# 3-inch FPV quadcopter with guarded propellers

**Who and why**
- For hobby pilots who fly by live picture in halls, yards and woods, and often brush against things.
- Open-propeller craft stop flying at the first touch and cut hands. Buyers want one that bounces off and flies on.

**Use**
- Four rotors with nominal 3-inch propellers.
- A wall met slowly from the side touches the frame, never the blades.
- Thrust at least 4 times the ready-to-fly weight.
- At least 3 minutes of mixed flying on a pack.
- Picture and control out to 200 m in the open.
- Dry weather, 0 to 35 °C, from firm, flat ground.
- Survives landings at 10 times its weight, taken on one side first.

**Size and mass**
- Fits a case compartment 230 × 230 × 60 mm, with the pack on.
- At most 320 g ready to fly.

**Must fit**
- Four-cell packs, 14.8 V, with an XT60 plug.
- Micro cameras 19 or 20 mm wide, with M2 threads in their sides.
- Video transmitters with M2 holes on a 25.5 mm square.

**Handling**
- Camera angle set by hand tools, from level to at least 25° up, with no parts to swap.
- Propellers change with one hand tool, without opening the frame.
- The pack can be disconnected while it's still held in place.

**Volume and cost**
- 500 craft a year.
- Cost to make: €250 or less, pack included.

**The maker**
- A small precision workshop that machines and assembles.
- No carbon-fibre sheet is available.
- Tooling money covers a few small two-part moulds, nothing large.

## Design

**What the flying asks**

At the 320 g limit the craft weighs 3.14 N, so four times its weight is 12.6 N, or 3.1 N per rotor. A landing at 10 times its weight is 31.4 N. Taken on one side, that is about 16 N at each of two motors. This landing sizes the arms; thrust doesn't.

**Getting a guard round the blade tips**

Separate moulded ducts would be Ø85 parts with their own brackets, and the tooling money doesn't stretch to that. Rings cut in one with a frame plate cost only sheet and router time. They can't belong to the plate that carries the motors, because the blades turn more than 20 mm above it. So there are two plates. The lower one carries the motors; the upper one carries the rings, 22 mm above, level with the tips.

The propeller is Ø74.3 and the ring's bore Ø76.5, which leaves 1.1 mm all round for play and flex. The ring's outside is Ø85, so a wall stops 5.3 mm from the tips. Motor axes lie 85 mm from the centre on the diagonals, 120.2 mm apart along each side. The width is then 120.2 + 85 = 205.2 mm. The rings come no nearer than 42.5 mm to the craft's centre, well outside the Ø47.4 hub, so the boards don't block the airflow.

**Sheet for the plates**

Aluminium would screen the antennas and stay bent after a knock. Glass-epoxy of equal mass would be thinner, stiffer and stronger, but dearer and harder on cutters. The cost aim settles it: 3 mm phenolic laminate.

The lower plate's arms are 10 mm wide. At full thrust the section where the hub's blend ends sees 3.6 N × 57.4 mm / 15 mm³ = 14 MPa, with no help from the hoop. In the one-sided landing it sees 16 × 57.4 / 15 = 61 MPa, against roughly 100 MPa for the laminate. The lead slot further out leaves 8 mm of width and comes to the same stress. A hoop, Ø175 outside and 5 mm wide, ties the motors together and carries three of the five posts.

**Where the pack hangs**

A pack on top would allow shorter legs, but would cover the window over the boards. The height limit leaves room below, so a 41 × 42 × 15 mm pack hangs under the hub on a 1 mm rubber pad. Pad, pack and strap take 16.8 mm. The legs are 24.6 mm, which leaves 7.8 mm for the arms to bend in a landing. One stands under each motor, where the motor's own screws hold it.

A 500 mAh pack with its plug weighs about 60 g. An 850 mAh pack would weigh about 60 × 850 / 500 = 102 g and take a 286 g craft past 320 g.

**Speed from 14.8 V**

I estimate 3.6 N per propeller at 40,000 rpm and 12 A. With a 4,100 rpm/V winding, 12 A gives 12 × 2.33 = 28 mN·m, against 35 rated. The voltage needed is 40,000 / 4,100 + 12 × 0.07 Ω = 10.6 V. A 3,000 rpm/V winding would need 13.3 V before any loss, which leaves little for a sagging pack.

Four motors draw 4 × 10.6 × 12 / 14.8 = 34 A from the pack. It can give 0.5 Ah × 130 = 65 A, and the speed controller holds it to 60 A.

**A rotor held by one clip**

Complete bought motors are the real alternative. Making the turned parts suits this shop and puts the propeller's seat exactly 17.5 mm above the deck, which brings the tips into the rings. The wound stator, magnets and bearings are bought.

Two 3 × 6 × 2.5 mm bearings sit 11.7 mm apart, centre to centre, in a 7075 base. Thrust pulls the shaft up; a clip and shim pass it to the lower bearing and the step above it. The clip turns inside the plate's Ø7.7 pilot hole and adds no height. The 7075 bell is open, since dry weather allows it, and air reaches the coils. A blackened steel ring carries the magnets' flux. The shaft is stainless 420, hardened so that the ground diameters that centre bearings and propeller don't wear.

**Blades that can be moulded**

Two propellers of each hand balance the motors' torque. At 1,000 of each hand a year, a small mould for each pays. They are polycarbonate, which takes knocks. For an even section the spin alone gives 1,200 × 4,189² × (0.03715² − 0.0065²) / 2 = 14 MPa at the root. Sweep adds bending, so the tail thickens toward the hub. The root's stress with that bending must still be worked out, and blades spun beyond 40,000 rpm, before release.

**Boards turned to face the arms**

The 25.5 mm hole square is turned 45°, so the screws stand between the arms and leave four of the speed controller's eight edges free for the motor leads. That board lies lowest, the transmitter above it and the flight controller on top under the window. Silicone grommets carry the two controllers. The stack screws end 19.1 mm above the deck, inside the 22 mm gap.

Three leads per motor go down through the motor pad, along the arm's underside, and up through a slot 2 mm wide in single file. A tie holds them at each slot.

**A camera between two plates**

Two routed plates stand 20 mm apart on tabs in both frame plates. A 19 mm camera takes a 0.5 mm washer on each side; the two aren't in the model's parts yet, and must be added loose in the box. Two M2 screws are both pivot and clamp. The camera weighs 9.3 g; even with all of it at the hood's front, a 10 g landing gives 0.0093 × 98 × 12.8 = 12 N·mm. At a modest 50 N per screw, friction holds 2 × 50 × 0.15 × 1.8 = 27 N·mm. The hood meets the frame plates at 30.1° up and down.

**Antennas in the open**

The video dipole stands upright at the open side, on a mast under a guard ring, where no blade passes above it. The receiver stands on edge on the front spine, its antenna near mid-gap. Both holders are printed in nylon: at 500 a year neither earns a mould.

**What the tools ask of the shapes**

The plates' outlines get inside corners of 1 mm or more, and small dog-bones where tabs must seat. The lower plate is cut underside up, so its countersinks need no second set-up. Base and bell are turned first, then milled. The legs' stems and the propellers' hubs have draft, and their three moulds open along one line, without slides.

**Putting it together, and repair**

Motors are built first, then screwed to the lower plate with the legs by the same M2 × 8 screws. Mast, ties and receiver follow, then stack screws, pad and strap, while the deck is open. Then come the boards, posts, camera and top plate. Propellers then drop in through the rings, and the pack is strapped on last. A motor change means opening the frame and unsoldering three leads.

**Check against the brief**

- Compartment: met, 205.2 × 206.8 × 57.4 mm in 230 × 230 × 60 mm.
- Mass: met by the budget, under 320 g at 286 g. That is above the 250 g line in many countries' rules.
- Thrust: to be tested. The estimate is 14.4 / 2.8 = 5.1 times the weight.
- Flying time: to be tested. Three minutes on 80 % of the pack allows an 8 A average; I expect 4 A in a hover.
- Range: to be tested.
- Weather: dry only, since boards and motors are open. The motors' heat at 35 °C and the pack's sag at 0 °C are to be tested.
- Wall contact: not shown yet. A flat wall stops 5.3 mm from the tips, but how far a slow touch bends a ring isn't worked out. A hard hit may bend a ring through its 1.1 mm. I also estimate that the tips sink 0.7 mm at speed, partly below the ring. If blade and ring meet in slow bump tests, the rings need a wider section or a larger bore. Hands aren't guarded from above or below. The manual therefore tells the pilot never to catch the craft in flight, to disarm it by radio before reaching for it and then unplug the pack, and to take the propellers off for bench work.
- Landing: to be tested. The arms come to 61 MPa by hand working, against roughly 100. Without help from the hoop they bend about 16 × 57.4³ / (3 × 7,000 × 22.5) = 6.4 mm. On 18.6 mm legs, long enough for pad, pack and strap, the plug would clear the floor by only 1.1 mm, so it and the pack could strike the ground, and a struck lithium pack can burn. The legs are therefore 24.6 mm, and the plug clears the floor by 7.1 mm. Only 0.7 mm is left beyond the estimated bend, and the plug swings on its leads, so before release drop tests must show that plug and pack stay clear.
- Camera: met for 20 mm cameras, 30.1° up against 25°; 19 mm ones wait for their two washers. The hood's top stands ahead of its plates and can be hit.
- Pack voltage and plug, transmitter holes: met. Packs can be at most 16 mm high, though, and many are taller. Under a 16 mm pack the strap clears the floor by 6.8 mm, just over the 6.4 mm bend, and the height limit leaves only 2.6 mm for still longer legs, so will the buyer accept flat packs only? The plug is rated for 30 A, so 34 A is for bursts.
- Propeller change: met, with an 8 mm socket spanner; a flat one would foul the blades.
- Disconnecting: met; the plug pulls apart with the pack strapped on.
- Cost: not costed. Phenolic sheet, rings cut with the plate, only three small moulds and printed holders serve it; sixteen turned motor parts in each craft work against it. The sum has to be done; above €250, complete bought motors must be priced in their place, with the gap between the plates changed to suit their propeller seats.

Other weak spots: phenolic makes a soft frame, with a first mode estimated near 55 Hz, and it breaks sooner in a crash than carbon would. If the controller can't hold it steady in flight tests, the arms must be wider. The strap clears the floor by 7.8 mm and the hanging plug by 7.1 mm, so rough ground is out. The motors' supply has no fuse, and the speed controller can't stop a short in the leads ahead of it. That stays open until a fuse near the pack's plug has been worked out.

design.py (build123d, millimetres) builds the pieces and their assembly, and ends with product, the parts list, where each made piece names the folder of its shop programs. Its other words: bodies: what moves as one, the first standing still; joins: how the copies of a body hold; joints: a tree, each at 0 in the pose drawn; holds_by: the pair that keeps a setting, or hand, or load; flexible: thin and springy; stops: copies that meet at the end of a range; cables: drawn only; order: each copy with the way it comes from, and how far; show: about six seconds of the product at work; in_place: wound, tied or threaded where it sits; yearly: how many are made in a year; spec: the ratings, loads, sizes and flows of such a product; drives: what moves each axis; balances: it walks, flies, swims or balances. Part 1 of 2:

FILE: design.py
"""3-inch hoop-frame FPV quadcopter: two routed plates, four outrunners, a board stack and a tilting camera."""
import math
from functools import cache

from build123d import *


# ---- Heights above the floor
LEG_H = 24.6                                    # keeps plug and pack off the ground when a landing bends the arms
STRAP_T, STRAP_W = 0.8, 15
BATTERY_W, BATTERY_L, BATTERY_H, BATTERY_R = 41, 42, 15, 3     # the pack hangs under the hub
PAD_T = 1
PLATE_T = 3
GAP = 22                                        # between the plates, which puts the rings round the blade tips
Z_BOTTOM = LEG_H
Z_DECK = Z_BOTTOM + PLATE_T
Z_TOP = Z_DECK + GAP
Z_BATTERY = Z_BOTTOM - PAD_T - BATTERY_H / 2

# ---- Plates
MOTOR_R = 85                                    # motor axes and the hoop's centre line
ARMS = (225, 315, 45, 135)                      # rotors 1 to 4
HOOP_W, ARM_W, SPINE_W = 5, 10, 5.8
RING_OD, RING_ID = 85, 76.5                     # 1.1 clear of the blade tips
HUB_D, HUB_BLEND, WINDOW_D = 47.4, 6, 23.2
CORNER_R = 1                                    # inside corners at rings and pads
HUB_SLOT_X, HUB_SLOT_W, HUB_SLOT_L = 17.7, 2.5, 20
SLOT_R = 0.65                                   # corners of the hub slots
SPINE_POST_Y = 48
POSTS = [(MOTOR_R, 0), (-MOTOR_R, 0), (0, MOTOR_R), (0, SPINE_POST_Y), (0, -SPINE_POST_Y)]
M2_CLEAR = 2.2
SPACER_D, SPACER_THREAD = 3.5, 7
MOTOR_PAD_D = 19.6
PILOT_HOLE = 7.7
LEAD_WINDOW_AT, LEAD_WINDOW_L, LEAD_WINDOW_W = 7.3, 4.2, 5.2   # in the motor pad
ARM_SLOT_AT, ARM_SLOT_L, ARM_SLOT_W = 42.3, 7.8, 2             # motor leads rise here in single file, away from the arm's root
STRAP_SLOT_X, STRAP_SLOT_W, STRAP_SLOT_L = 12, 3, 18
SINK_D = 4.6                                    # ISO 10642 M2
PAD_W, PAD_L, PAD_NOTCH, PAD_CORNER = 35, 41, 10, 1.5          # with the strap it keeps the stack screws off the pack

# ---- Legs, one under each motor
LEG_FLANGE_T, LEG_LOBE = 2, 5
LEG_ROOT, LEG_TIP, LEG_WALL, LEG_BLEND = 7.2, 5, 1.5, 0.4

# ---- Camera and its plates
CAMERA_Y, CAMERA_BAY = -84, 20                  # bay for 19 and 20 mm micro cameras
CAMERA_Z = GAP / 2                              # pivot above the deck
CAMERA_TILT = 20
TILT_DOWN, TILT_UP = -30.1, 30.1                # where the camera meets the plates
CHEEK_X = (CAMERA_BAY + PLATE_T) / 2
CAMERA_PAD_W, CAMERA_PAD_L = 8, 9.8
CROSSPIECE_Y = -87                              # the hoop's straight front edge between the pads
TAB_L, TAB_PLAY, TAB_SIDE_PLAY = 4, 0.05, 0.1   # fore and aft, and across; a 19 mm camera takes a 0.5 washer on each side
RELIEF_R = 0.65                                 # dog-bones in the tab holes
NOSE_Y, NOSE_H, NOSE_R = -104.2, 2.5, 2
CHEEK_WINDOW = [(-5.5, 4), (-14, 4), (-5.5, 15)]               # from the pivot's foot
CAMERA_H = 19
CAMERA_BACK, CAMERA_SEAM, CAMERA_STEP, CAMERA_FRONT = 7.7, 5, -2, -8.8   # along y from the pivot
CAMERA_ROOF_W, CAMERA_FLANK_H = 13.6, 11
LENS_HOLDER = (18, 15.4, 8, 7)                  # wide, high, roof and flank
CAMERA_REAR = (15, 15.8, CAMERA_ROOF_W, CAMERA_FLANK_H)
LUG_L, LUG_H = 2.2, 4                           # on each side of the back
HOOD_D, HOOD_BORE, HOOD_L, PETAL_L, PETAL_ROOT, PETAL_TIP = 19.4, 17.4, 1.6, 2.4, 12.4, 8.4
HOOD_EDGE, INDEX_NOTCH = 0.5, 0.4
LENS_D, GLASS_D, GLASS_DOME, LENS_THREAD = 16.4, 14, 2, 12   # M12 lens mount
LENS_NOTCHES, LENS_NOTCH_W, LENS_NOTCH_DEPTH = 16, 1, 0.3
CAMERA_THREAD = 3.4

# ---- 1507 outrunner
MOTOR_D = 20
FOOT_PCD, FOOT_T, FOOT_LOBE, FOOT_HUB, FOOT_BLEND = 12, 3, 4, 9.2, 1.7   # four M2 on a 12 mm circle
PILOT_D, PILOT_L = 7.6, 1
SHOULDER_D, TUBE_D, TUBE_TOP, TUBE_BORE = 8.8, 7.56, 13.2, 5
BEARING_ID, BEARING_OD, BEARING_W = 3, 6, 2.5   # MR63ZZ
BALL_D, BALL_PCD = 1, 4.5
BEARING_SEAT = BEARING_OD - 0.01                # N7
STATOR_Z, STATOR_H, STATOR_D, STATOR_BORE, TEETH = 5.7, 7, 15, 7.6, 9
YOKE_D, TOOTH_W, SHOE_T, SLOT_MOUTH, END_TURN = 9.2, 1.5, 0.6, 1, 1.5
AIR_GAP, POLES, MAGNET_W, GLUE = 0.25, 12, 3.6, 0.02
MAGNET_SLOT_W, MAGNET_SLOT_DEPTH = MAGNET_W + 0.06, 0.8        # in the bell's spigot, which space the magnets
FLUX_ID, FLUX_Z, FLUX_TOP = 18.4, 4.9, 14.2
SPIGOT_D, SPIGOT_BORE, SPIGOT_Z = FLUX_ID + 0.07, 16.8, STATOR_Z + STATOR_H - MAGNET_SLOT_DEPTH
BELL_UNDER, BELL_RIM, BELL_EDGE, BELL_CROWN, SEAT_Z, SEAT_D = 14.8, 16.1, 0.7, 16.7, 17.5, 10
SPOKES, SPOKE_W, VENT_ID, VENT_OD, VENT_R = 6, 1.4, 10.8, 16.4, 0.9
SERRATIONS, SERRATION_DEPTH = 12, 0.2
PROP_SHAFT, PROP_PITCH, PROP_SHAFT_L = 5, 0.8, 12.3            # M5 propeller seat
PRESS_D, JOURNAL_D = PROP_SHAFT + 0.025, PROP_SHAFT - 0.02
SPINDLE_D = BEARING_ID - 0.01                   # slides through the bearings, and the clip keeps it
COLLAR_D, COLLAR_Z, ABUTMENT_D = 7, 13.5, 3.8
RELIEF_D, RELIEF_Z, RELIEF_W = 3.9, 23, 1.5
SHIM_T, SHIM_D = 0.2, 4
CLIP_GROOVE, CLIP_T, CLIP_D = 2.3, 0.6, 6       # DIN 6799
GROOVE_TOP, GROOVE_W = -PILOT_L - SHIM_T, CLIP_T + 0.05
SHAFT_END, SHAFT_TOP = -2.9, SEAT_Z + PROP_SHAFT_L
CENTRE_D, THREAD_LEAD = 1.6, 0.6
LEAD_IN = 0.3

# ---- Propeller, drawn for the anticlockwise hand
PROP_D = 74.3                                   # runs inside its ring
PROP_HUB_D, BLADES = 13, 3
PROP_HUB_H, PROP_LAND, DRAFT = 7.5, 3, 1        # the bore's land has no draft, and centres it on the journal
POCKET_R, POCKET_W, POCKET_ARC, POCKET_DEPTH, POCKET_FILLET = 4.5, 1.5, 70, 5.8, 0.5  # core-outs under the hub
RIB_AT = 5                                      # bearing of a rib between the core-outs, behind the blade's tail
BLADE_STEP, ROOT_FILLET = 2.5, 0.4
# The tip runs in the ring, and the elbow stands higher, so that the pull of the swept blade stays near the plane of its chord.
# That pull bears on the trailing edge, so the tail thickens toward the hub and flares into it
# x; y of trailing edge, crease and leading edge; then the edges' heights, the tail's thickness, the nose's radius and the back's bow
BLADE = [(3, -4, 0, 3.7, 5, 5.5, 2.8, 1.2, 0.2), (5.5, -1.8, 0.7, 6.5, 5, 5.8, 2.8, 1.1, 0.3), (8, -0.2, 2.5, 8.8, 4.9, 6.7, 2.2, 0.9, 0.55),
         (10.5, 0.2, 4.5, 10.6, 4.7, 7.4, 1.8, 0.7, 0.75), (13, 0.6, 6.4, 11.9, 4.5, 7.9, 1, 0.55, 0.85), (15.5, 0.8, 7.5, 12.4, 4.5, 8.2, 0.7, 0.45, 0.85),
         (18, 0.9, 7.1, 12, 4.5, 8.2, 0.6, 0.4, 0.85), (23, 0.8, 5.6, 10.5, 4.5, 7.4, 0.5, 0.35, 0.8),
         (38, -0.4, 1.2, 6, 4.8, 5.9, 0.5, 0.3, 0.6)]   # the tail ends in a land of 0.5 for the mould's parting
CAMBER, CREASE_STEP = 0.1, 0.15                 # the leading band stands a little proud
NUT_AF, NUT_H, NUT_FLANGE_T, NUT_CONE, NUT_HEX = 8, 4.3, 0.5, 1.1, 3.3
NYLON_D, NYLON_SUNK = 5.8, 0.3
BLADE_ANGLES = (212, 348, 12, 168)              # rotors 1 to 4; 1 and 3 turn anticlockwise

# ---- Board stack, turned 45 degrees
STACK_PITCH = 25.5                              # four M2 on a 25.5 square
STACK_R = STACK_PITCH / math.sqrt(2)
STACK = [(STACK_R, 0), (0, STACK_R), (-STACK_R, 0), (0, -STACK_R)]
BOARD_T, BOARD_HOLE = 1.6, 3
FC_SIZE, FC_CORNER = 35, 4
ESC_SIZE, ESC_CORNER = 42, 2                    # an octagon
VTX_SIZE, VTX_T = 31, 1
M2_NUT_H, WASHER_T = 1.6, 0.3
GROMMET_D, GROMMET_LIP = 4.6, 1.6
GROMMET_H = BOARD_T + 2 * GROMMET_LIP
SLEEVE_D, SLEEVE_H, STACK_SCREW_L = 4, 2, 22
Z_ESC = Z_DECK + M2_NUT_H + GROMMET_LIP
Z_VTX = Z_ESC + BOARD_T + GROMMET_LIP + SLEEVE_H
Z_FC = Z_VTX + VTX_T + SLEEVE_H + GROMMET_LIP
PHASE_PAD_R, PHASE_PITCH = 19, 4                # motor pads on the speed controller
POWER_PAD_X, POWER_PAD_Y, POWER_HOLE = 5.8, 18, 2.9
CAN_D, CAN_L, CAN_FROM, CAN_SLEEVE = 8, 11.5, 25, 1            # bulk capacitor, on the rear spine
CAN_PITCH, CAN_LEG, CAN_HOLE, CAN_HOLE_X, CAN_HOLE_Y = 3.5, 0.6, 0.8, 3.1, 19.8   # each leg beside the battery pad of its own pole
SH_PITCH, SH_H, SH_FRONT, SH_BACK, SH_PLUG_OUT, SH_AXIS = 1, 2.9, 2.6, 1.7, 4.5, 1.5   # JST SH
PLUG_GRIP = 0.02                                # by which plugs are tight in their sockets
UFL_R, UFL_SIDE, UFL_AXIS = 12.5, 3, 1.4        # U.FL jack on the transmitter, toward the mast's arm

# ---- Radio
CRADLE_Y, CRADLE_W, CRADLE_L, CRADLE_FLOOR, CRADLE_H = -54, 5.6, 11, 8.2, 10   # y of its screw
PEG_D, PEG_L, PEG_PITCH, PILOT_DRILL, PILOT_DEPTH = 1.9, 2.5, 5, 1.7, 7.2
RX_L, RX_H, RX_T = 11, 10, 1
RX_ANTENNA, RX_ANTENNA_AT = (1.6, 3.2, 1.3), (-4.3, 3.7)       # ceramic, upright and midway between the plates
ANTENNA_D, ANTENNA_L, ANTENNA_TOP = 3, 26, 13                  # the video dipole stands upright in the open side of the frame
MAST_ARM, MAST_SWEEP, MAST_W, MAST_SOCKET_D = 315, 31, 3, 5    # the mast follows the guard ring from this arm
FORK_W, FORK_FROM, FORK_TO, FORK_WALL, FORK_PLAY = 4.6, 1.5, 9.5, 1.6, 0.1

# ---- Leads and ties
TIE_R, CAN_TIE_Y, TIE_W, TIE_T = 44.6, 32.5, 2.5, 0.8
XT60_W, XT60_H, XT60_PITCH, XT60_PIN = 8.1, 15.6, 7.2, 3.5     # Amass XT60
XT60_GRIP, XT60_NOSE, XT60_L, XT60_WALL, XT60_CUP = 7.7, 7.8, 16, 0.75, 4.2
XT60_AT, XT60_TURN = (1.1, 46, Z_DECK - 12.7), -7              # the pair hangs on its leads under the rear spine
PHASE_WIRE, POWER_WIRE, SIGNAL_WIRE, COAX = 1.5, 3.5, 0.7, 1.1
PHASE_BEND, POWER_BEND, COAX_BEND = 4.8, 10.6, 3.5
PHASE_RUN, PHASE_FILE = 1, PHASE_WIRE + 0.05                   # the top lead's middle under the arm, and the pitch of the three
TIED_LEADS = {1: (4.1, 8.2), -1: (-0.2, 9.8)}                  # plus and minus on the capacitor: x, and height above the deck

UP = (Align.CENTER, Align.CENTER, Align.MIN)
DOWN = (Align.CENTER, Align.CENTER, Align.MAX)


def polar(angle, r, side=0.0):
    """The point r out along a bearing, and to its left by side."""
    c, s = math.cos(math.radians(angle)), math.sin(math.radians(angle))
    return r * c - side * s, r * s + side * c


# Sockets: ways, board face, middle, bearing of the mouth, and whether it hangs under the board
SOCKETS = {
    "link, speed controller": (8, Z_ESC + BOARD_T, polar(45, 5.8, -0.5), 45, False),
    "link": (8, Z_FC, polar(45, 14.2), 45, True),
    "video": (4, Z_FC + BOARD_T, polar(135, 14.2, 3.8), 135, False),
    "video, transmitter": (4, Z_VTX + VTX_T, polar(135, 12.5, 3.8), 135, False),
    "radio": (4, Z_FC, (5.1, -11.8), 270, True),
    "camera": (3, Z_FC, (-4.6, -11.8), 270, True),
}
# The flight controller's large parts, under the top plate's window: middle and turn
CHIPS = {"processor": ((0, -4.7), 90), "gyro": ((7.3, -5.3), 0), "overlay": (polar(45, 5.4, 6.9), 135), "barometer": ((-8.4, -6.2), 135),
         "5 V coil": ((6.3, 2.3), 45), "9 V coil": ((8.2, 6), 135)}


def inside_corners(sketch):
    """The sharp corners of a flat outline at which a cutter leaves a radius."""
    face, found = sketch.faces()[0], []
    for v in face.vertices():
        ring = [face.is_inside((v.X + x, v.Y + y, 0)) for x, y in (polar(a + 7, 0.1) for a in range(0, 360, 20))]
        if sum(ring) > 10:
            found.append(v)
    return found


def turned(profile):
    """A solid of revolution about z from (radius, z) corners."""
    with BuildPart() as part:
        with BuildSketch(Plane.XZ):
            with BuildLine():
                Polyline(*profile, close=True)
            make_face()
        revolve(axis=Axis.Z)
    return part.part


# ======== Frame
def frame_outline(guards):
    """Hub, arms, spine, hoop and camera pads, with guard rings above or motor pads below."""
    with BuildSketch() as outline:
        Circle(MOTOR_R + HOOP_W / 2)
        Circle(MOTOR_R - HOOP_W / 2, mode=Mode.SUBTRACT)
        Circle(HUB_D / 2)
        for bearing in (45, 135):
            Rectangle(2 * MOTOR_R, ARM_W, rotation=bearing)
        Rectangle(SPINE_W, 2 * MOTOR_R)
        with Locations((0, CROSSPIECE_Y)):
            Rectangle(2 * CHEEK_X, HOOP_W, align=(Align.CENTER, Align.MAX), mode=Mode.SUBTRACT)
        with Locations((-CHEEK_X, CAMERA_Y), (CHEEK_X, CAMERA_Y)):
            RectangleRounded(CAMERA_PAD_W, CAMERA_PAD_L, 0.6)
        with PolarLocations(MOTOR_R, 4, 45):
            if guards:
                Circle(RING_OD / 2)
                Circle(RING_ID / 2, mode=Mode.SUBTRACT)
            else:
                Circle(MOTOR_PAD_D / 2)
        fillet([v for v in inside_corners(outline) if math.hypot(v.X, v.Y) < HUB_D / 2 + 1 and abs(v.X) > SPINE_W], HUB_BLEND)
        fillet(inside_corners(outline), CORNER_R)
        with Locations((-CHEEK_X, CAMERA_Y), (CHEEK_X, CAMERA_Y)):
            Rectangle(PLATE_T + TAB_SIDE_PLAY, TAB_L + TAB_PLAY, mode=Mode.SUBTRACT)
            inset = 2 * (RELIEF_R - 0.05) / math.sqrt(2)
            with GridLocations(PLATE_T + TAB_SIDE_PLAY - inset, TAB_L + TAB_PLAY - inset, 2, 2):
                Circle(RELIEF_R, mode=Mode.SUBTRACT)
        with Locations(*POSTS):
            Circle(M2_CLEAR / 2, mode=Mode.SUBTRACT)
    return outline.sketch


@cache
def make_top_plate():
    outline = frame_outline(guards=True)
    with BuildPart() as plate:
        with BuildSketch():
            add(outline)
            Circle(WINDOW_D / 2, mode=Mode.SUBTRACT)
            with Locations((-HUB_SLOT_X, 0), (HUB_SLOT_X, 0)):
                RectangleRounded(HUB_SLOT_W, HUB_SLOT_L, SLOT_R, mode=Mode.SUBTRACT)
        extrude(amount=PLATE_T)
    return plate.part


MOTOR_SCREWS = [polar(arm, MOTOR_R + x, y) for arm in ARMS for x, y in (polar(a, FOOT_PCD / 2) for a in (45, 135, 225, 315))]
HOLDER_CLEAR = 2.4


@cache
def make_bottom_plate():
    outline = frame_outline(guards=False)
    with BuildPart() as plate:
        with BuildSketch():
            add(outline)
            with PolarLocations(MOTOR_R, 4, 45):
                Circle(PILOT_HOLE / 2, mode=Mode.SUBTRACT)
            with PolarLocations(MOTOR_R - LEAD_WINDOW_AT, 4, 45):
                RectangleRounded(LEAD_WINDOW_L, LEAD_WINDOW_W, CORNER_R, mode=Mode.SUBTRACT)
            with PolarLocations(ARM_SLOT_AT, 4, 45):
                SlotOverall(ARM_SLOT_L, ARM_SLOT_W, mode=Mode.SUBTRACT)
            with Locations((-STRAP_SLOT_X, 0), (STRAP_SLOT_X, 0)):
                SlotOverall(STRAP_SLOT_L, STRAP_SLOT_W, rotation=90, mode=Mode.SUBTRACT)
            with Locations(*MOTOR_SCREWS, (0, CRADLE_Y - PEG_PITCH)):
                Circle(M2_CLEAR / 2, mode=Mode.SUBTRACT)
            with Locations((0, CRADLE_Y)):
                Circle(HOLDER_CLEAR / 2, mode=Mode.SUBTRACT)
        extrude(amount=PLATE_T)
        with Locations(*[Location((x, y, 0), (180, 0, 0)) for x, y in STACK]):
            CounterSinkHole(M2_CLEAR / 2, SINK_D / 2, counter_sink_angle=90)
    return plate.part


@cache
def make_camera_plate():
    """Lies flat: x runs aft from the pivot, y up from the deck."""
    edge, tab, nose = CAMERA_PAD_L / 2, TAB_L / 2, NOSE_Y - CAMERA_Y
    with BuildPart() as plate:
        with BuildSketch() as side:
            with BuildLine():
                Polyline((edge, 0), (edge, GAP), (-edge, GAP), (nose, NOSE_H), (nose, 0), close=True)
            make_face()
            fillet(side.vertices().group_by(Axis.X)[0].sort_by(Axis.Y)[-1], NOSE_R)
            fillet(side.vertices().group_by(Axis.X)[0].sort_by(Axis.Y)[0], CORNER_R)
            with Locations((0, GAP / 2)):
                Rectangle(TAB_L, GAP + 2 * PLATE_T)
            chamfer([v for v in side.vertices() if not -1 < v.Y < GAP + 1], LEAD_IN)
            inset = (RELIEF_R - 0.05) / math.sqrt(2)
            with Locations((0, GAP / 2)):
                with GridLocations(2 * (tab + inset), GAP + 2 * inset, 2, 2):
                    Circle(RELIEF_R, mode=Mode.SUBTRACT)  # dog-bones at the tabs
            with Locations((0, CAMERA_Z)):
                Circle(M2_CLEAR / 2, mode=Mode.SUBTRACT)
        extrude(amount=PLATE_T)
        with BuildSketch() as window:
            with BuildLine():
                Polyline(*CHEEK_WINDOW, close=True)
            make_face()
            fillet(window.vertices(), 1.5)
        extrude(amount=PLATE_T, both=True, mode=Mode.SUBTRACT)
    return plate.part


def make_spacer():
    with BuildPart() as spacer:
        Cylinder(SPACER_D / 2, GAP, align=UP)
        chamfer(spacer.edges().filter_by(GeomType.CIRCLE), 0.2)
        with Locations((0, 0, 0), (0, 0, GAP - SPACER_THREAD)):
            Cylinder(1, SPACER_THREAD, align=UP, mode=Mode.SUBTRACT)
    return spacer.part


# ======== Motor
BASE_OUTSIDE = [(PILOT_D / 2 - LEAD_IN, -PILOT_L), (PILOT_D / 2, LEAD_IN - PILOT_L), (PILOT_D / 2, 0), ((FOOT_PCD + FOOT_LOBE) / 2, 0),
                ((FOOT_PCD + FOOT_LOBE) / 2, FOOT_T), (SHOULDER_D / 2, FOOT_T), (SHOULDER_D / 2, STATOR_Z), (TUBE_D / 2, STATOR_Z),
                (TUBE_D / 2, TUBE_TOP - LEAD_IN), (TUBE_D / 2 - LEAD_IN, TUBE_TOP)]
SEAT_LEAD = 0.15


@cache
def foot_outline(lobe=FOOT_LOBE):
    with BuildSketch() as foot:
        for bearing in (45, 135):
            SlotOverall(FOOT_PCD + lobe - 0.2, lobe, rotation=bearing)
        Circle(FOOT_HUB / 2)
        fillet(inside_corners(foot), FOOT_BLEND)
    return foot.sketch


@cache
def make_motor_base():
    seat, step = BEARING_SEAT / 2, TUBE_BORE / 2
    blank = turned([*BASE_OUTSIDE, (seat + SEAT_LEAD, TUBE_TOP), (seat, TUBE_TOP - SEAT_LEAD), (seat, TUBE_TOP - BEARING_W), (step, TUBE_TOP - BEARING_W),
                    (step, BEARING_W - PILOT_L), (seat, BEARING_W - PILOT_L), (seat, SEAT_LEAD - PILOT_L), (seat + SEAT_LEAD, -PILOT_L)])
    foot = foot_outline()
    with BuildPart() as base:
        add(blank)
        with BuildSketch():
            Circle(MOTOR_D / 2)
            add(foot, mode=Mode.SUBTRACT)
            with PolarLocations(FOOT_PCD / 2, 4, 45):
                Circle(1)
        extrude(amount=FOOT_T, mode=Mode.SUBTRACT)
    return base.part


@cache
def make_leg():
    """The motor's screws hold its flange, whose face is z = 0; the hollow stem points up."""
    flange = foot_outline(LEG_LOBE)
    with BuildPart() as leg:
        with BuildSketch():
            add(flange)
            with PolarLocations(FOOT_PCD / 2, 4, 45):
                Circle(M2_CLEAR / 2, mode=Mode.SUBTRACT)
        extrude(amount=LEG_FLANGE_T)
        with Locations((0, 0, LEG_FLANGE_T)):
            Cone(LEG_ROOT / 2, LEG_TIP / 2, LEG_H - LEG_FLANGE_T, align=UP)
        root, tip = leg.faces().filter_by(GeomType.CONE)[0].edges().filter_by(GeomType.CIRCLE).sort_by(Axis.Z)
        fillet(root, LEG_BLEND)
        fillet(tip, LEG_WALL)
        Cone(LEG_ROOT / 2 - LEG_WALL, LEG_TIP / 2 - LEG_WALL, LEG_H - LEG_FLANGE_T, align=UP, mode=Mode.SUBTRACT)
        fillet(leg.edges(Select.LAST).filter_by(GeomType.CIRCLE).sort_by(Axis.Z)[-1], LEG_BLEND)
    return leg.part


def make_stator():
    with BuildPart() as stack:
        with BuildSketch(Plane.XY.offset(STATOR_Z)):
            Circle(STATOR_D / 2)
            Circle(STATOR_D / 2 - SHOE_T, mode=Mode.SUBTRACT)
            with PolarLocations(STATOR_D / 2, TEETH):
                Rectangle(4 * SHOE_T, SLOT_MOUTH, mode=Mode.SUBTRACT)
            with PolarLocations((STATOR_D - SHOE_T) / 4, TEETH, 180):
                Rectangle((STATOR_D - SHOE_T) / 2, TOOTH_W)
            Circle(YOKE_D / 2)
            Circle(STATOR_BORE / 2, mode=Mode.SUBTRACT)
        extrude(amount=STATOR_H)
    return stack.part


def make_winding():
    """Nine coils and the crossover wires that join them under the stack."""
    inner, outer, middle = YOKE_D / 2 + 0.1, STATOR_D / 2 - SHOE_T - 0.35, STATOR_Z + STATOR_H / 2
    with BuildPart() as coil:
        for x, wide, end in ((inner, 3.1, END_TURN - 0.4), (outer, 4.1, END_TURN)):
            with BuildSketch(Plane.YZ.offset(x)):
                with Locations((0, middle)):
                    RectangleRounded(wide, STATOR_H + 2 * end, end)
        loft()
        with Locations((0, 0, middle)):
            Box(STATOR_D, TOOTH_W, STATOR_H, mode=Mode.SUBTRACT)
    with BuildPart() as winding:
        with PolarLocations(0, TEETH, 180):
            add(coil.part)
        with BuildSketch(Plane.XY.offset(STATOR_Z - END_TURN + 0.1)):
            Circle(inner + 0.7)
            Circle(inner + 0.15, mode=Mode.SUBTRACT)
        extrude(amount=0.6)
    return winding.part


def make_magnet():
    with BuildPart() as magnet:
        with BuildSketch(Plane.XY.offset(STATOR_Z)):
            Circle(FLUX_ID / 2 - GLUE)
            Circle(STATOR_D / 2 + AIR_GAP, mode=Mode.SUBTRACT)
            Rectangle(FLUX_ID, MAGNET_W, align=(Align.MIN, Align.CENTER), mode=Mode.INTERSECT)
        extrude(amount=STATOR_H)
    return magnet.part


@cache
def make_flux_ring():
    with BuildPart() as ring:
        with BuildSketch(Plane.XY.offset(FLUX_Z)):
            Circle(MOTOR_D / 2)
            Circle(FLUX_ID / 2, mode=Mode.SUBTRACT)
        extrude(amount=FLUX_TOP - FLUX_Z)
        chamfer(ring.faces().sort_by(Axis.Z)[-1].edges(), SEAT_LEAD)
    return ring.part


BELL_TOP = [(SEAT_D / 2, SEAT_Z), (SEAT_D / 2, BELL_CROWN), (MOTOR_D / 2 - BELL_EDGE, BELL_RIM), (MOTOR_D / 2, BELL_RIM - BELL_EDGE)]


@cache
def vent_outline():
    """One window of the bell, between the spokes at 0 and 60 degrees."""
    with BuildSketch() as vents:
        Circle(VENT_OD / 2)
        Circle(VENT_ID / 2, mode=Mode.SUBTRACT)
        with PolarLocations(MOTOR_D / 4, SPOKES):
            Rectangle(MOTOR_D / 2, SPOKE_W, mode=Mode.SUBTRACT)
        fillet(vents.vertices(), VENT_R)
    return vents.faces().sort_by_distance((*polar(180 / SPOKES, MOTOR_D), 0))[0]


@cache
def make_bell():
    bore = PROP_SHAFT / 2
    blank = turned([(bore, SEAT_Z), *BELL_TOP, (MOTOR_D / 2, FLUX_TOP), (SPIGOT_D / 2, FLUX_TOP), (SPIGOT_D / 2, SPIGOT_Z + LEAD_IN), (SPIGOT_D / 2 - SEAT_LEAD, SPIGOT_Z),
                    (SPIGOT_BORE / 2, SPIGOT_Z), (SPIGOT_BORE / 2, BELL_UNDER), (bore + LEAD_IN, BELL_UNDER), (bore, BELL_UNDER + LEAD_IN)])
    vent = vent_outline()
    with BuildPart() as bell:
        add(blank)
        with BuildSketch(Plane.XY.offset(BELL_UNDER)):
            with PolarLocations(0, SPOKES):
                add(vent)
        extrude(amount=SEAT_Z - BELL_UNDER, mode=Mode.SUBTRACT)
        with BuildSketch(Plane.XY.offset(SPIGOT_Z)):
            with PolarLocations(SPIGOT_D / 2, POLES):
                Rectangle(MAGNET_SLOT_W, MAGNET_SLOT_W)
        extrude(amount=MAGNET_SLOT_DEPTH, mode=Mode.SUBTRACT)
        for k in range(SERRATIONS):  # grooves that grip the propeller's hub
            with BuildSketch(Plane.YZ.rotated((0, 0, 360 * k / SERRATIONS)).offset(1)):
                with Locations((0, SEAT_Z)):
                    RegularPolygon(SERRATION_DEPTH, 4)
            extrude(amount=SEAT_D / 2, mode=Mode.SUBTRACT)
    return bell.part


def shaft_profile():
    """From the clip's end to the propeller's."""
    spindle, seat, groove = SPINDLE_D / 2, PRESS_D / 2, CLIP_GROOVE / 2
    return [(SPINDLE_D / 2 - LEAD_IN, SHAFT_END), (spindle, SHAFT_END + LEAD_IN), (spindle, GROOVE_TOP - GROOVE_W), (groove, GROOVE_TOP - GROOVE_W),
            (groove, GROOVE_TOP), (spindle, GROOVE_TOP), (spindle, TUBE_TOP), (ABUTMENT_D / 2, TUBE_TOP), (ABUTMENT_D / 2, COLLAR_Z), (COLLAR_D / 2, COLLAR_Z),
            (COLLAR_D / 2, BELL_UNDER), (seat, BELL_UNDER), (seat, SEAT_Z - LEAD_IN), (JOURNAL_D / 2, SEAT_Z), (JOURNAL_D / 2, RELIEF_Z), (RELIEF_D / 2, RELIEF_Z),
            (RELIEF_D / 2, RELIEF_Z + RELIEF_W), (PROP_SHAFT / 2, RELIEF_Z + RELIEF_W), (PROP_SHAFT / 2, SHAFT_TOP - THREAD_LEAD), (PROP_SHAFT / 2 - THREAD_LEAD, SHAFT_TOP)]


CENTRE_DEPTH = CENTRE_D / 2 / math.tan(math.radians(30))


@cache
def make_shaft():
    blank = turned([(0, SHAFT_END), *shaft_profile(), (0, SHAFT_TOP)])
    with BuildPart() as shaft:
        add(blank)
        with Locations((0, 0, SHAFT_TOP)):
            Cone(0, CENTRE_D / 2, CENTRE_DEPTH, align=DOWN, mode=Mode.SUBTRACT)
    return shaft.part


def make_ring(bore, outside, height):
    with BuildPart() as ring:
        Cylinder(outside / 2, height, align=UP)
        Cylinder(bore / 2, height, align=UP, mode=Mode.SUBTRACT)
    return ring.part


def make_bearing_inner():
    with BuildPart() as ring:
        Cylinder(3.9 / 2, BEARING_W, align=UP)
        Cylinder(BEARING_ID / 2, BEARING_W, align=UP, mode=Mode.SUBTRACT)
        with Locations((0, 0, BEARING_W / 2)):
            Torus(BALL_PCD / 2, BALL_D / 2 + 0.03, mode=Mode.SUBTRACT)  # raceway
    return ring.part


def make_bearing_outer():
    """The outer ring with its balls and shields, which stand back from its faces."""
    with BuildPart() as ring:
        Cylinder(BEARING_OD / 2, BEARING_W, align=UP)
        chamfer(ring.edges().filter_by(GeomType.CIRCLE), 0.1)
        Cylinder(2, BEARING_W, align=UP, mode=Mode.SUBTRACT)
        with Locations((0, 0, 0), (0, 0, BEARING_W)):
            Cylinder(2.6, 0.3, mode=Mode.SUBTRACT)
        with Locations((0, 0, BEARING_W / 2)):
            Torus(BALL_PCD / 2, BALL_D / 2)  # the row of balls
    return ring.part


def make_shim():
    return make_ring(BEARING_ID + 0.05, SHIM_D, SHIM_T)


def make_clip():
    with BuildPart() as clip:
        with BuildSketch():
            Circle(CLIP_D / 2)
            Circle(CLIP_GROOVE / 2, mode=Mode.SUBTRACT)
            Rectangle(CLIP_D, 0.85 * CLIP_GROOVE, align=(Align.MIN, Align.CENTER), mode=Mode.SUBTRACT)
        extrude(amount=CLIP_T)
    return clip.part


# ======== Propeller
def blade_rows():
    """The blade's table at even steps along it."""
    rows = []
    for k in range(round((BLADE[-1][0] - BLADE[0][0]) / BLADE_STEP) + 1):
        x = BLADE[0][0] + k * BLADE_STEP
        a, b = next((a, b) for a, b in zip(BLADE, BLADE[1:]) if x <= b[0])
        rows.append([u + (v - u) * (x - a[0]) / (b[0] - a[0]) for u, v in zip(a, b)])
    return rows


def cambered(a, b, rise):
    """Three points of an arc from a to b that bows upward."""
    return a, ((a[0] + b[0]) / 2, (a[1] + b[1]) / 2 + rise), b


@cache
def blade():
    """An aerofoil: a round nose, a bowed back with the crease in it, a thin tail and a slightly hollow face."""
    with BuildPart() as part:
        for x, y_trail, y_crease, y_lead, z_trail, z_lead, tail, nose, bow in blade_rows():
            run, rise = y_lead - nose - y_trail, z_lead - z_trail
            pitch, droop = math.degrees(math.atan2(rise, run)), math.degrees(math.atan2(4 * bow, run))
            share = (y_crease - y_trail) / run
            back = z_trail + share * (rise + nose) + (1 - share) * (tail / 2 + 4 * bow * share)
            tail_top, tail_under = (y_trail, z_trail + tail / 2), (y_trail, z_trail - tail / 2)
            crease, step = (y_crease, back + CREASE_STEP), (y_crease - CREASE_STEP / 2, back - CREASE_STEP / 2)
            with BuildSketch(Plane.YZ.offset(x)):
                with BuildLine():
                    front = CenterArc((y_lead - nose, z_lead), nose, pitch - 90, 180 - droop)
                    TangentArc(front @ 1, crease, tangent=front % 1)
                    Line(crease, step)
                    ThreePointArc(*cambered(step, tail_top, bow * share ** 2))
                    Line(tail_top, tail_under)
                    ThreePointArc(*cambered(tail_under, tuple(front @ 0)[:2], CAMBER))
                make_face()
        loft()
        Cylinder(PROP_D / 2, 4 * PROP_HUB_H, mode=Mode.INTERSECT)
    return part.part


@cache
def make_propeller_ccw():
    one, lean = blade(), math.tan(math.radians(DRAFT))
    with BuildPart() as propeller:
        Cone(PROP_HUB_D / 2, PROP_HUB_D / 2 - PROP_HUB_H * lean, PROP_HUB_H, rotation=(0, 0, 75), align=UP)
        with PolarLocations(0, BLADES):
            add(one)
        flank = propeller.faces().filter_by(GeomType.CONE).sort_by(SortBy.AREA)[-1]
        fillet([e for e in flank.edges() if e.geom_type not in (GeomType.CIRCLE, GeomType.LINE)], ROOT_FILLET)
        with BuildSketch(Plane.XZ):
            bore, mouth = PROP_SHAFT / 2, PROP_SHAFT / 2 + (PROP_HUB_H - PROP_LAND) * lean
            Polygon((0, 0), (bore + LEAD_IN, 0), (bore, LEAD_IN), (bore, PROP_LAND), (mouth, PROP_HUB_H), (0, PROP_HUB_H), align=None)
        revolve(axis=Axis.Z, mode=Mode.SUBTRACT)
        for k in range(BLADES):
            with BuildSketch(Plane.XY.rotated((0, 0, RIB_AT + 360 * (k + 0.5) / BLADES - POCKET_ARC / 2))):
                with BuildLine():
                    middle = CenterArc((0, 0), POCKET_R, 0, POCKET_ARC)
                SlotArc(middle, POCKET_W)
            extrude(amount=POCKET_DEPTH, taper=DRAFT, mode=Mode.SUBTRACT)
        fillet(propeller.faces().filter_by(Plane.XY).filter_by_position(Axis.Z, POCKET_DEPTH - 0.01, POCKET_DEPTH + 0.01).edges(), POCKET_FILLET)
    return propeller.part


@cache
def make_propeller_cw():
    other_hand = make_propeller_ccw()
    with BuildPart() as propeller:
        add(other_hand)
        mirror(about=Plane.XZ, mode=Mode.REPLACE)
    return propeller.part


def make_propeller_nut():
    with BuildPart() as nut:
        with BuildSketch():
            RegularPolygon(NUT_AF / 2, 6, major_radius=False)
        extrude(amount=NUT_HEX)
        Cone(NUT_AF / 2 + 2 * NUT_HEX, NUT_AF / 2, NUT_HEX, align=UP, mode=Mode.INTERSECT)
        Cylinder(PROP_HUB_D / 2, NUT_FLANGE_T, align=UP)
        with Locations((0, 0, NUT_FLANGE_T)):
            Cone(PROP_HUB_D / 2, NUT_AF / 2 - 0.1, NUT_CONE - NUT_FLANGE_T, align=UP)
        Cylinder(NUT_AF / 2 - 0.1, NUT_H, align=UP)
        fillet(nut.edges().sort_by(Axis.Z)[-1], 0.6)
        Cylinder(PROP_SHAFT / 2, NUT_H, align=UP, mode=Mode.SUBTRACT)
        with Locations((0, 0, NUT_H)):
            Cylinder(NYLON_D / 2, NYLON_SUNK, align=DOWN, mode=Mode.SUBTRACT)  # the insert shows inside the rolled rim
    return nut.part


# ======== Camera: origin on the pivot, looking along -y
def camera_section(wide, high, roof, flank):
    with BuildSketch() as section:
        Polygon((wide / 2, -flank / 2), (wide / 2, flank / 2), (roof / 2, high / 2), (-roof / 2, high / 2),
                (-wide / 2, flank / 2), (-wide / 2, -flank / 2), (-roof / 2, -high / 2), (roof / 2, -high / 2))
    return section.sketch


def across(y):
    """The plane square to the optical axis at y; it extrudes forward."""
    return Plane.XZ.offset(-y)


def make_camera_case():
    outside = camera_section(CAMERA_BAY, CAMERA_H, CAMERA_ROOF_W, CAMERA_FLANK_H)
    holder = camera_section(*LENS_HOLDER)
    with BuildPart() as case:
        with BuildSketch(across(CAMERA_SEAM)):
            add(outside)
        extrude(amount=CAMERA_SEAM - CAMERA_STEP)
        with BuildSketch(across(CAMERA_STEP)):
            add(holder)
        extrude(amount=CAMERA_STEP - CAMERA_FRONT)
        with BuildSketch(across(CAMERA_SEAM)):  # room for the sensor board
            RectangleRounded(15, 15, 2.5)
        extrude(amount=3, mode=Mode.SUBTRACT)
        with BuildSketch(across(CAMERA_SEAM)):
            Circle(LENS_THREAD / 2)
        extrude(amount=CAMERA_SEAM - CAMERA_FRONT, mode=Mode.SUBTRACT)
        with Locations((CAMERA_BAY / 2, 0, 0), (-CAMERA_BAY / 2, 0, 0)):
            Cylinder(1, 2 * CAMERA_THREAD, rotation=(0, 90, 0), mode=Mode.SUBTRACT)
    return case.part


def make_camera_back():
    seam = camera_section(CAMERA_BAY, CAMERA_H, CAMERA_ROOF_W, CAMERA_FLANK_H)
    rear = camera_section(*CAMERA_REAR)
    with BuildPart() as back:
        for y, section in ((CAMERA_SEAM, seam), (CAMERA_BACK, rear)):
            with BuildSketch(across(y)):
                add(section)
        loft()
        with BuildSketch(across(CAMERA_SEAM)):
            Rectangle(CAMERA_BAY, LUG_H)
        extrude(amount=-LUG_L)
        with BuildSketch(across(CAMERA_BACK)):  # takes the three-way plug
            Rectangle(3 * SH_PITCH + 0.6, SH_H - 1)
        extrude(amount=CAMERA_BACK - CAMERA_SEAM, mode=Mode.SUBTRACT)
    return back.part


def make_camera_board():
    with BuildPart() as board:
        with BuildSketch(across(CAMERA_SEAM - 2)):
            RectangleRounded(14.8, 14.8, 2.5)
        extrude(amount=1)
        with BuildSketch(across(CAMERA_SEAM - 3)):
            Rectangle(7, 6)
        extrude(amount=0.8)
    return board.part


def make_lens():
    with BuildPart() as lens:
        with BuildSketch(across(-1)):
            Circle(LENS_THREAD / 2)
        extrude(amount=-1 - CAMERA_FRONT)
        with BuildSketch(across(CAMERA_FRONT)):
            Circle(LENS_D / 2)
        extrude(amount=HOOD_L - 0.4)
        with BuildSketch(across(-1)):
            Circle(LENS_THREAD / 2 - 2)
        extrude(amount=HOOD_L - CAMERA_FRONT, mode=Mode.SUBTRACT)
        with BuildSketch(across(CAMERA_FRONT - 0.5)):
            Circle(GLASS_D / 2)
        extrude(amount=HOOD_L, mode=Mode.SUBTRACT)
        with BuildSketch(across(CAMERA_FRONT - HOOD_L + 0.4)):
            with PolarLocations(LENS_D / 2, LENS_NOTCHES):
                Rectangle(2 * (LENS_D - GLASS_D), LENS_NOTCH_W)
        extrude(amount=-LENS_NOTCH_DEPTH, mode=Mode.SUBTRACT)
    return lens.part


def make_lens_glass():
    seat, rim = CAMERA_FRONT - 0.5, CAMERA_FRONT - HOOD_L + 0.4
    with BuildPart() as glass:
        with BuildSketch():
            with BuildLine():
                Polyline((0, rim - GLASS_DOME), (0, seat), (GLASS_D / 2, seat), (GLASS_D / 2, rim))
                TangentArc((0, rim - GLASS_DOME), (GLASS_D / 2, rim), tangent=(1, 0))
            make_face()
        revolve(axis=Axis.Y)
    return glass.part


def make_lens_hood():
    rim = CAMERA_FRONT - HOOD_L
    with BuildPart() as hood:
        with BuildSketch(across(CAMERA_FRONT)):
            Circle(HOOD_D / 2)
            Circle(HOOD_BORE / 2, mode=Mode.SUBTRACT)
        extrude(amount=HOOD_L + PETAL_L)
        chamfer(hood.faces().sort_by(Axis.Y)[-1].outer_wire().edges(), HOOD_EDGE)
        with BuildSketch():
            with BuildLine():
                Polyline((PETAL_ROOT / 2, rim), (HOOD_D, rim), (HOOD_D, rim - PETAL_L), (PETAL_TIP / 2, rim - PETAL_L), close=True)
            make_face()
            mirror(about=Plane.YZ)
        extrude(amount=HOOD_D, both=True, mode=Mode.SUBTRACT)
        with BuildSketch():  # marks the top petal
            with Locations((0, rim - PETAL_L)):
                RegularPolygon(INDEX_NOTCH, 4)
        extrude(amount=HOOD_D, mode=Mode.SUBTRACT)
    return hood.part


# ======== Boards and radio
def make_board(outline, holes=()):
    with BuildPart() as board:
        with BuildSketch():
            add(outline)
            for x, y, d in [*((x, y, BOARD_HOLE) for x, y in STACK), *holes]:
                with Locations((x, y)):
                    Circle(d / 2, mode=Mode.SUBTRACT)
        extrude(amount=BOARD_T)
    return board.part


@cache
def make_flight_controller():
    with BuildSketch() as outline:
        RectangleRounded(FC_SIZE, FC_SIZE, FC_CORNER, rotation=45)
    return make_board(outline.sketch)


def make_chip(wide, long, high, leads=0):
    """With a dimple at pin 1, and leads at 0.65 pitch along each long side."""
    with BuildPart() as chip:
        Box(wide, long, high, align=UP)
        with Locations((0.6 - wide / 2, long / 2 - 0.6, high)):
            Cylinder(0.2, 0.1, mode=Mode.SUBTRACT)
        if leads:
            with GridLocations(0, 0.65, 1, leads):
                Box(wide + 2, 0.25, 0.3, align=UP)
    return chip.part


def make_coil(wide, long, high):
    with BuildPart() as coil:
        Box(wide, long, high, align=UP)
        chamfer(coil.edges().filter_by(Axis.Z), 0.2)
    return coil.part


CAN_HOLES = [(side * CAN_HOLE_X, CAN_HOLE_Y) for side in (1, -1)]


@cache
def make_speed_controller():
    with BuildSketch() as outline:
        RegularPolygon(ESC_SIZE / 2, 8, major_radius=False, rotation=22.5)
        fillet(outline.vertices(), ESC_CORNER)
    return make_board(outline.sketch, [*((side * POWER_PAD_X, POWER_PAD_Y, POWER_HOLE) for side in (1, -1)), *((x, y, CAN_HOLE) for x, y in CAN_HOLES)])


def antenna_jack():
    """U.FL, standing on z = 0."""
    with BuildPart() as jack:
        Box(2.6, 2.6, 0.3, align=UP)
        Cylinder(1, 1.3, align=UP)
    return jack.part


def make_transmitter():
    jack = antenna_jack()
    with BuildPart() as unit:
        with BuildSketch():
            RectangleRounded(VTX_SIZE, VTX_SIZE, 2.5, rotation=45)
            with Locations(*STACK):
                Circle(M2_CLEAR / 2, mode=Mode.SUBTRACT)
        extrude(amount=VTX_T)
        with Locations((0, 0, VTX_T)):
            Box(14, 14, 1.8, rotation=(0, 0, 45), align=UP)  # shield
            with Locations((11, 0), (-9, -7)):
                Box(3, 3, 1, rotation=(0, 0, 45), align=UP)
            with Locations(polar(MAST_ARM, UFL_R, UFL_SIDE)):
                add(jack)
    return unit.part


def make_receiver():
    """Lies flat: x along it from its middle, y up from its lower edge."""
    with BuildPart() as unit:
        with BuildSketch():
            RectangleRounded(RX_L, RX_H, 0.5, align=(Align.CENTER, Align.MIN))
        extrude(amount=RX_T / 2, both=True)
        with Locations((-0.5, 7, 0)):
            Box(4, 4, RX_T + 1.8)
    return unit.part


def make_antenna_plug():
    """U.FL plug; its cable leaves along +y."""
    with BuildPart() as plug:
        with Locations((0, 0, 0.3)):
            Cylinder(1.2, 1.7, align=UP)
        with Locations((0, 1.9, UFL_AXIS)):
            Box(1.5, 2.2, 1.2)
        Cylinder(1 - PLUG_GRIP / 2, 1.3, align=UP, mode=Mode.SUBTRACT)
    return plug.part


def make_radio_antenna():
    with BuildPart() as antenna:
        Box(*RX_ANTENNA, align=UP)
    return antenna.part


def make_video_antenna():
    """Hangs from z = 0, where its cable enters."""
    with BuildPart() as antenna:
        Cylinder(ANTENNA_D / 2, ANTENNA_L, align=DOWN)
        fillet(antenna.edges().sort_by(Axis.Z)[0], 1)
    return antenna.part


def along_ring(sweep):
    """A place under the guard ring, from the tie's middle: x out along the arm, y to its left."""
    x, y = polar(180 - sweep, MOTOR_R - TIE_R)
    return x + MOTOR_R - TIE_R, y


JAW = FORK_PLAY + FORK_WALL
FORK_BACK = ARM_W / 2 + FORK_WALL


@cache
def make_antenna_mast():
    """Forks over the edge of an arm that runs along x; the arm's tie passes through it. z = 0 is the arm's underside."""
    socket, bore = along_ring(MAST_SWEEP), ANTENNA_D / 2 + FORK_PLAY
    with BuildPart() as mast:
        with BuildSketch(Plane.XY.offset(-JAW)):
            with BuildLine():
                middle = ThreePointArc(along_ring(12), along_ring(20), socket)
            SlotArc(middle, MAST_W)
            with Locations((0, FORK_FROM)):
                RectangleRounded(FORK_W, FORK_TO - FORK_FROM, 0.5, align=(Align.CENTER, Align.MIN))
            with Locations((0, FORK_BACK)):
                Rectangle(TIE_W + 0.3, TIE_T + 0.5, align=(Align.CENTER, Align.MIN), mode=Mode.SUBTRACT)
            with Locations(socket):
                Circle(MAST_SOCKET_D / 2)
                Circle(bore, mode=Mode.SUBTRACT)
        extrude(amount=PLATE_T + 2 * JAW)
        chamfer(mast.edges().filter_by(GeomType.CIRCLE).filter_by(lambda e: abs(e.radius - bore) < 0.01).sort_by(Axis.Z)[-1], LEAD_IN)
        with Locations((0, 0, PLATE_T / 2)):
            Box(2 * FORK_W, ARM_W, PLATE_T + 2 * FORK_PLAY, mode=Mode.SUBTRACT)
        chamfer(mast.edges(Select.LAST).filter_by(Axis.X).group_by(Axis.Y)[0], LEAD_IN)
    return mast.part


@cache
def make_receiver_cradle():
    """Stands on the spine, with the screw's pilot hole at the origin and a peg beside it."""
    with BuildPart() as cradle:
        with BuildSketch():
            with Locations((0, PEG_PITCH / 2)):
                RectangleRounded(CRADLE_W, CRADLE_L, 1)
        extrude(amount=CRADLE_H)
        with Locations((0, PEG_PITCH)):
            Cylinder(PEG_D / 2, PEG_L, align=DOWN)
        chamfer(cradle.edges().sort_by(Axis.Z)[0], LEAD_IN)
        Cylinder(PILOT_DRILL / 2, PILOT_DEPTH, align=UP, mode=Mode.SUBTRACT)
        with Locations((0, PEG_PITCH / 2, CRADLE_FLOOR)):
            Box(RX_T + 0.3, CRADLE_L, CRADLE_H, align=UP, mode=Mode.SUBTRACT)
        chamfer(cradle.edges().filter_by(Axis.Y).group_by(Axis.Z)[-1].filter_by(lambda e: abs(e.center().X) < 1), LEAD_IN)
    return cradle.part


def plug_nose(ways, grip=0):
    """The keyed part of a JST SH plug that enters its socket, whose mouth faces -y."""
    with BuildPart() as nose:
        with Locations((0, -SH_FRONT, SH_AXIS)):
            Box(ways * SH_PITCH + 0.6 + grip, 2.7, SH_H - 1 + grip, align=(Align.CENTER, Align.MIN, Align.CENTER))
    return nose.part


def make_socket(ways):
    nose = plug_nose(ways)
    with BuildPart() as socket:
        with Locations((0, -SH_FRONT)):
            Box(ways * SH_PITCH + 2, SH_FRONT + SH_BACK, SH_H, align=(Align.CENTER, Align.MIN, Align.MIN))
        add(nose, mode=Mode.SUBTRACT)
        with Locations((0, SH_BACK)):
            with GridLocations(SH_PITCH, 0, ways, 1):
                Box(0.2, 0.7, 0.2, align=(Align.CENTER, Align.MIN, Align.MIN))
    return socket.part


def make_plug(ways):
    nose = plug_nose(ways, PLUG_GRIP)
    with BuildPart() as plug:
        add(nose)
        with Locations((0, -SH_PLUG_OUT, SH_AXIS)):
            Box(ways * SH_PITCH + 1, SH_PLUG_OUT - SH_FRONT, SH_H - 0.3, align=(Align.CENTER, Align.MIN, Align.CENTER))
    return plug.part


def make_capacitor():
    """Lies along +y on the deck, which is z = 0; its sleeved legs climb over the speed controller's edge and go down into it."""
    under, top, axis = Z_ESC - Z_DECK, Z_ESC + BOARD_T - Z_DECK, CAN_D / 2
    with BuildPart() as can:
        with BuildSketch(Plane.XZ.offset(-CAN_FROM)):
            with Locations((0, axis)):
                Circle(CAN_D / 2)
        extrude(amount=-CAN_L)
        fillet(can.edges().filter_by(GeomType.CIRCLE), 0.5)
        for side, (x, y) in zip((1, -1), CAN_HOLES):
            foot = side * CAN_PITCH / 2
            with BuildLine() as leg:
                FilletPolyline((x, y, top), (x, y, top + 1.3), (x, y + 1.8, top + 1.3), (foot, CAN_FROM - 1, axis), (foot, CAN_FROM + 1, axis), radius=0.8)
            with BuildSketch(Plane.XY.offset(top)):
                with Locations((x, y)):
                    Circle(CAN_SLEEVE / 2)
            sweep(path=leg.line)
            with Locations((x, y, under - 0.5)):
                Cylinder(CAN_LEG / 2, BOARD_T + 0.5, align=UP)
    return can.part


def make_grommet():
    with BuildPart() as grommet:
        Cylinder(BOARD_HOLE / 2, GROMMET_H, align=UP)
        with Locations((0, 0, 0), (0, 0, GROMMET_H - GROMMET_LIP)):
            Cylinder(GROMMET_D / 2, GROMMET_LIP, align=UP)
        Cylinder(1.05, GROMMET_H, align=UP, mode=Mode.SUBTRACT)
    return grommet.part


# ======== Battery
def xt60_section(less):
    """Square on its plus side and chamfered on its minus side, so that it mates one way only."""
    with BuildSketch() as section:
        Rectangle(XT60_W - 2 * less, XT60_H - 2 * less)
        chamfer(section.vertices().group_by(Axis.Y)[0], 2.4 - less / 2)
        fillet(section.vertices().group_by(Axis.Y)[-1], 1.2 - less)
    return section.sketch


def make_battery():
    with BuildPart() as pack:
        with BuildSketch(Plane.XZ):
            RectangleRounded(BATTERY_W, BATTERY_H, BATTERY_R)
        extrude(amount=BATTERY_L / 2, both=True)
        fillet(pack.faces().filter_by(Plane.XZ).edges(), 1.5)
        with Locations((-11, BATTERY_L / 2, 0)):
            Box(12.6, 10, 4.2, mode=Mode.SUBTRACT)  # JST XH balance socket, without its short lead
    return pack.part

def make_battery_socket(wall=XT60_WALL):
    """The XT60 on the pack's leads: its nose stands out along +y, and its solder cups along -y."""
    grip, nose = xt60_section(0), xt60_section(wall)
    with BuildPart() as socket:
        with BuildSketch(Plane.XZ):
            add(grip)
        extrude(amount=XT60_GRIP)
        with BuildSketch(Plane.XZ.offset(XT60_GRIP)):
            with GridLocations(0, XT60_PITCH, 1, 2):
                Circle(XT60_CUP / 2)
        extrude(amount=XT60_CUP)
        with BuildSketch(Plane.XZ):
            add(nose)
            with GridLocations(0, XT60_PITCH, 1, 2):
                Circle(XT60_PIN / 2, mode=Mode.SUBTRACT)
        extrude(amount=-XT60_NOSE)
    return socket.part


def make_battery_plug():
    section, socket = xt60_section(0), make_battery_socket(XT60_WALL + PLUG_GRIP / 2)
    with BuildPart() as plug:
        with BuildSketch(Plane.XZ):
            add(section)
        extrude(amount=-XT60_L)
        add(socket, mode=Mode.SUBTRACT)
        with BuildSketch(Plane.XZ.offset(-XT60_L)):
            with GridLocations(0, XT60_PITCH, 1, 2):
                Circle(XT60_CUP / 2)
        extrude(amount=-XT60_CUP)
    return plug.part


def make_strap():
    """Over the deck, down through both slots and round the pack."""
    with BuildSketch() as held:
        with Locations((0, Z_BATTERY)):
            RectangleRounded(BATTERY_W, BATTERY_H, BATTERY_R)
            Rectangle(2 * STRAP_SLOT_X - STRAP_SLOT_W, Z_DECK - Z_BATTERY, align=(Align.CENTER, Align.MIN))
    with BuildPart() as strap:
        with BuildSketch(Plane.XZ):
            add(held.sketch)
            offset(amount=STRAP_T)
            with Locations((0, Z_BATTERY)):
                Rectangle(BATTERY_W + 4 * STRAP_T, BATTERY_H - 2 * BATTERY_R - 1)  # buckle and hook-and-loop lap
            add(held.sketch, mode=Mode.SUBTRACT)
        extrude(amount=STRAP_W / 2, both=True)
    return strap.part


@cache
def make_battery_pad():
    with BuildPart() as pad:
        with BuildSketch() as outline:
            Rectangle(PAD_W, PAD_L)
            with Locations((-PAD_W / 2, 0), (PAD_W / 2, 0)):
                Rectangle(PAD_W - 2 * PAD_NOTCH, STRAP_SLOT_L, mode=Mode.SUBTRACT)
            fillet(outline.vertices(), PAD_CORNER)
        extrude(amount=PAD_T)
    return pad.part


def make_tie(held, head, align):
    """A cable tie drawn tight round a section in the yz plane."""
    with BuildPart() as tie:
        with BuildSketch(Plane.YZ):
            add(held)
            offset(amount=TIE_T)
            add(held, mode=Mode.SUBTRACT)
        extrude(amount=TIE_W / 2, both=True)
        with Locations((0, *head)):
            Box(4.4, 4.4, 3.2, align=align)
    return tie.part


def make_cable_tie(mast=False):
    """Round an arm that runs along x, the three leads under it and, on one arm, the mast's fork; z = 0 is the arm's underside."""
    edge, low = ARM_W / 2, -PHASE_RUN - 2 * PHASE_FILE - PHASE_WIRE / 2
    left = [(FORK_BACK, -JAW), (FORK_BACK, PLATE_T + JAW), (FORK_FROM, PLATE_T + JAW)] if mast else [(edge, 0), (edge, PLATE_T)]
    with BuildSketch() as held:
        Polygon(*left, (-edge, PLATE_T), (-edge, 0), (-PHASE_WIRE / 2, low), (PHASE_WIRE / 2, low), align=None)
    return make_tie(held.sketch, (0, low - TIE_T / 2), DOWN)


def make_capacitor_tie():
    """Binds the can and the battery leads on it to the spine, which runs along x; z = 0 is the deck."""
    with BuildSketch() as held:
        Rectangle(SPINE_W, PLATE_T, align=(Align.CENTER, Align.MAX))
        with Locations((0, CAN_D / 2)):
            Circle(CAN_D / 2 + 0.02)
        with Locations(*TIED_LEADS.values()):
            Circle(POWER_WIRE / 2)
        make_hull()
    x, z = TIED_LEADS[-1]
    return make_tie(held.sketch, (x, z + (POWER_WIRE + TIE_T) / 2), UP)


# ======== Screws and nuts: origin under the head, or on top of a countersunk one, shank along -z
def make_pan_screw(d, length, head, high, pointed=False):
    with BuildPart() as screw:
        Cylinder(d / 2, length, align=DOWN)
        chamfer(screw.edges().sort_by(Axis.Z)[0], 0.4 * d if pointed else 0.12 * d)
        Cylinder(head / 2, high, align=UP)
        fillet(screw.edges().sort_by(Axis.Z)[-1], 0.5 * high)
        for turn in (0, 90):
            with BuildSketch(Plane.XZ.rotated((0, 0, turn))):
                with Locations((0, high)):
                    RegularPolygon(0.3 * head, 4)
            extrude(amount=0.25, both=True, mode=Mode.SUBTRACT)
    return screw.part


def make_cap_screw(length):
    with BuildPart() as screw:
        Cylinder(1, length, align=DOWN)
        Cylinder(1.9, 2, align=UP)
        chamfer([screw.edges().sort_by(Axis.Z)[k] for k in (0, -1)], 0.2)
        with BuildSketch(Plane.XY.offset(2)):
            RegularPolygon(0.75, 6, major_radius=False)
        extrude(amount=-1.1, mode=Mode.SUBTRACT)
    return screw.part


def make_stack_screw():
    with BuildPart() as screw:
        Cylinder(1, STACK_SCREW_L, align=DOWN)
        chamfer(screw.edges().sort_by(Axis.Z)[0], 0.2)
        Cone(1, 2.24, 1.24, align=DOWN)
        with BuildSketch():
            RegularPolygon(0.65, 6, major_radius=False)
        extrude(amount=-0.9, mode=Mode.SUBTRACT)
    return screw.part


def make_m2_nut(locking):
    with BuildPart() as nut:
        with BuildSketch():
            RegularPolygon(2, 6, major_radius=False)
        extrude(amount=M2_NUT_H)
        if locking:
            Cylinder(1.9, 2.2, align=UP)
            chamfer(nut.edges().sort_by(Axis.Z)[-1], 0.3)
        Cylinder(1, 3, align=UP, mode=Mode.SUBTRACT)
    return nut.part


# ======== Places
FLIP = Rot(180, 0, 0)
STATORS = [Pos(*polar(arm, MOTOR_R), Z_DECK) * Rot(0, 0, arm) for arm in ARMS]
ROTORS = [Pos(*polar(arm, MOTOR_R), Z_DECK) * Rot(0, 0, angle) for arm, angle in zip(ARMS, BLADE_ANGLES)]
BEARINGS = [Pos(0, 0, -PILOT_L), Pos(0, 0, TUBE_TOP - BEARING_W)]
PIVOT = (0, CAMERA_Y, Z_DECK + CAMERA_Z)
CAMERA = Pos(*PIVOT) * Rot(-CAMERA_TILT, 0, 0)
CAMERA_SIDES = [CAMERA * Rot(0, side * 90, 0) * Pos(0, 0, CAMERA_BAY / 2 + PLATE_T) for side in (-1, 1)]
CAMERA_PLUG = CAMERA * Pos(0, CAMERA_BACK - SH_FRONT, -SH_AXIS) * Rot(0, 0, 180)
SOCKET = {name: Pos(x, y, z) * Rot(0, 0, mouth + 90) * Rot(0, 180 * under, 0) for name, (_, z, (x, y), mouth, under) in SOCKETS.items()}
CHIP = {name: Pos(*middle, Z_FC + BOARD_T) * Rot(0, 0, turn) for name, (middle, turn) in CHIPS.items()}
RECEIVER = Pos(0, CRADLE_Y - PEG_PITCH / 2, Z_DECK + CRADLE_FLOOR) * Plane.YZ.location
TIES = {arm: Pos(*polar(arm, TIE_R), Z_BOTTOM) * Rot(0, 0, arm) for arm in ARMS}
ANTENNA_PLUG = Pos(*polar(MAST_ARM, UFL_R, UFL_SIDE), Z_VTX + VTX_T) * Rot(0, 0, MAST_ARM - 90)
VIDEO_ANTENNA = TIES[MAST_ARM] * Pos(*along_ring(MAST_SWEEP), PLATE_T + ANTENNA_TOP)
XT60 = Pos(*XT60_AT) * Rot(0, 0, XT60_TURN)


def on_stack(*heights):
    return [Pos(x, y, z) for z in heights for x, y in STACK]


def sockets(ways):
    return [SOCKET[name] for name, row in SOCKETS.items() if row[0] == ways]


if __name__ == "__main__":
    camera_plate, spacer, frame_screw = make_camera_plate(), make_spacer(), make_pan_screw(2, 8, 4, 1.6)
    base, stator, winding, magnet = make_motor_base(), make_stator(), make_winding(), make_magnet()
    inner, outer, shim, clip = make_bearing_inner(), make_bearing_outer(), make_shim(), make_clip()
    bell, flux_ring, shaft, propeller_nut = make_bell(), make_flux_ring(), make_shaft(), make_propeller_nut()
    motor_screw, camera_screw, washer = make_cap_screw(8), make_cap_screw(6), make_ring(2.2, 5, WASHER_T)
    stack_screw, nut, lock_nut = make_stack_screw(), make_m2_nut(False), make_m2_nut(True)
    grommet, sleeve, tie = make_grommet(), make_ring(M2_CLEAR, SLEEVE_D, SLEEVE_H), make_cable_tie()
    socket, plug = {n: make_socket(n) for n in (3, 4, 8)}, {n: make_plug(n) for n in (3, 4, 8)}
    assembly = Compound(children=[
        Pos(0, 0, Z_BOTTOM) * make_bottom_plate(),  # Bottom plate-1
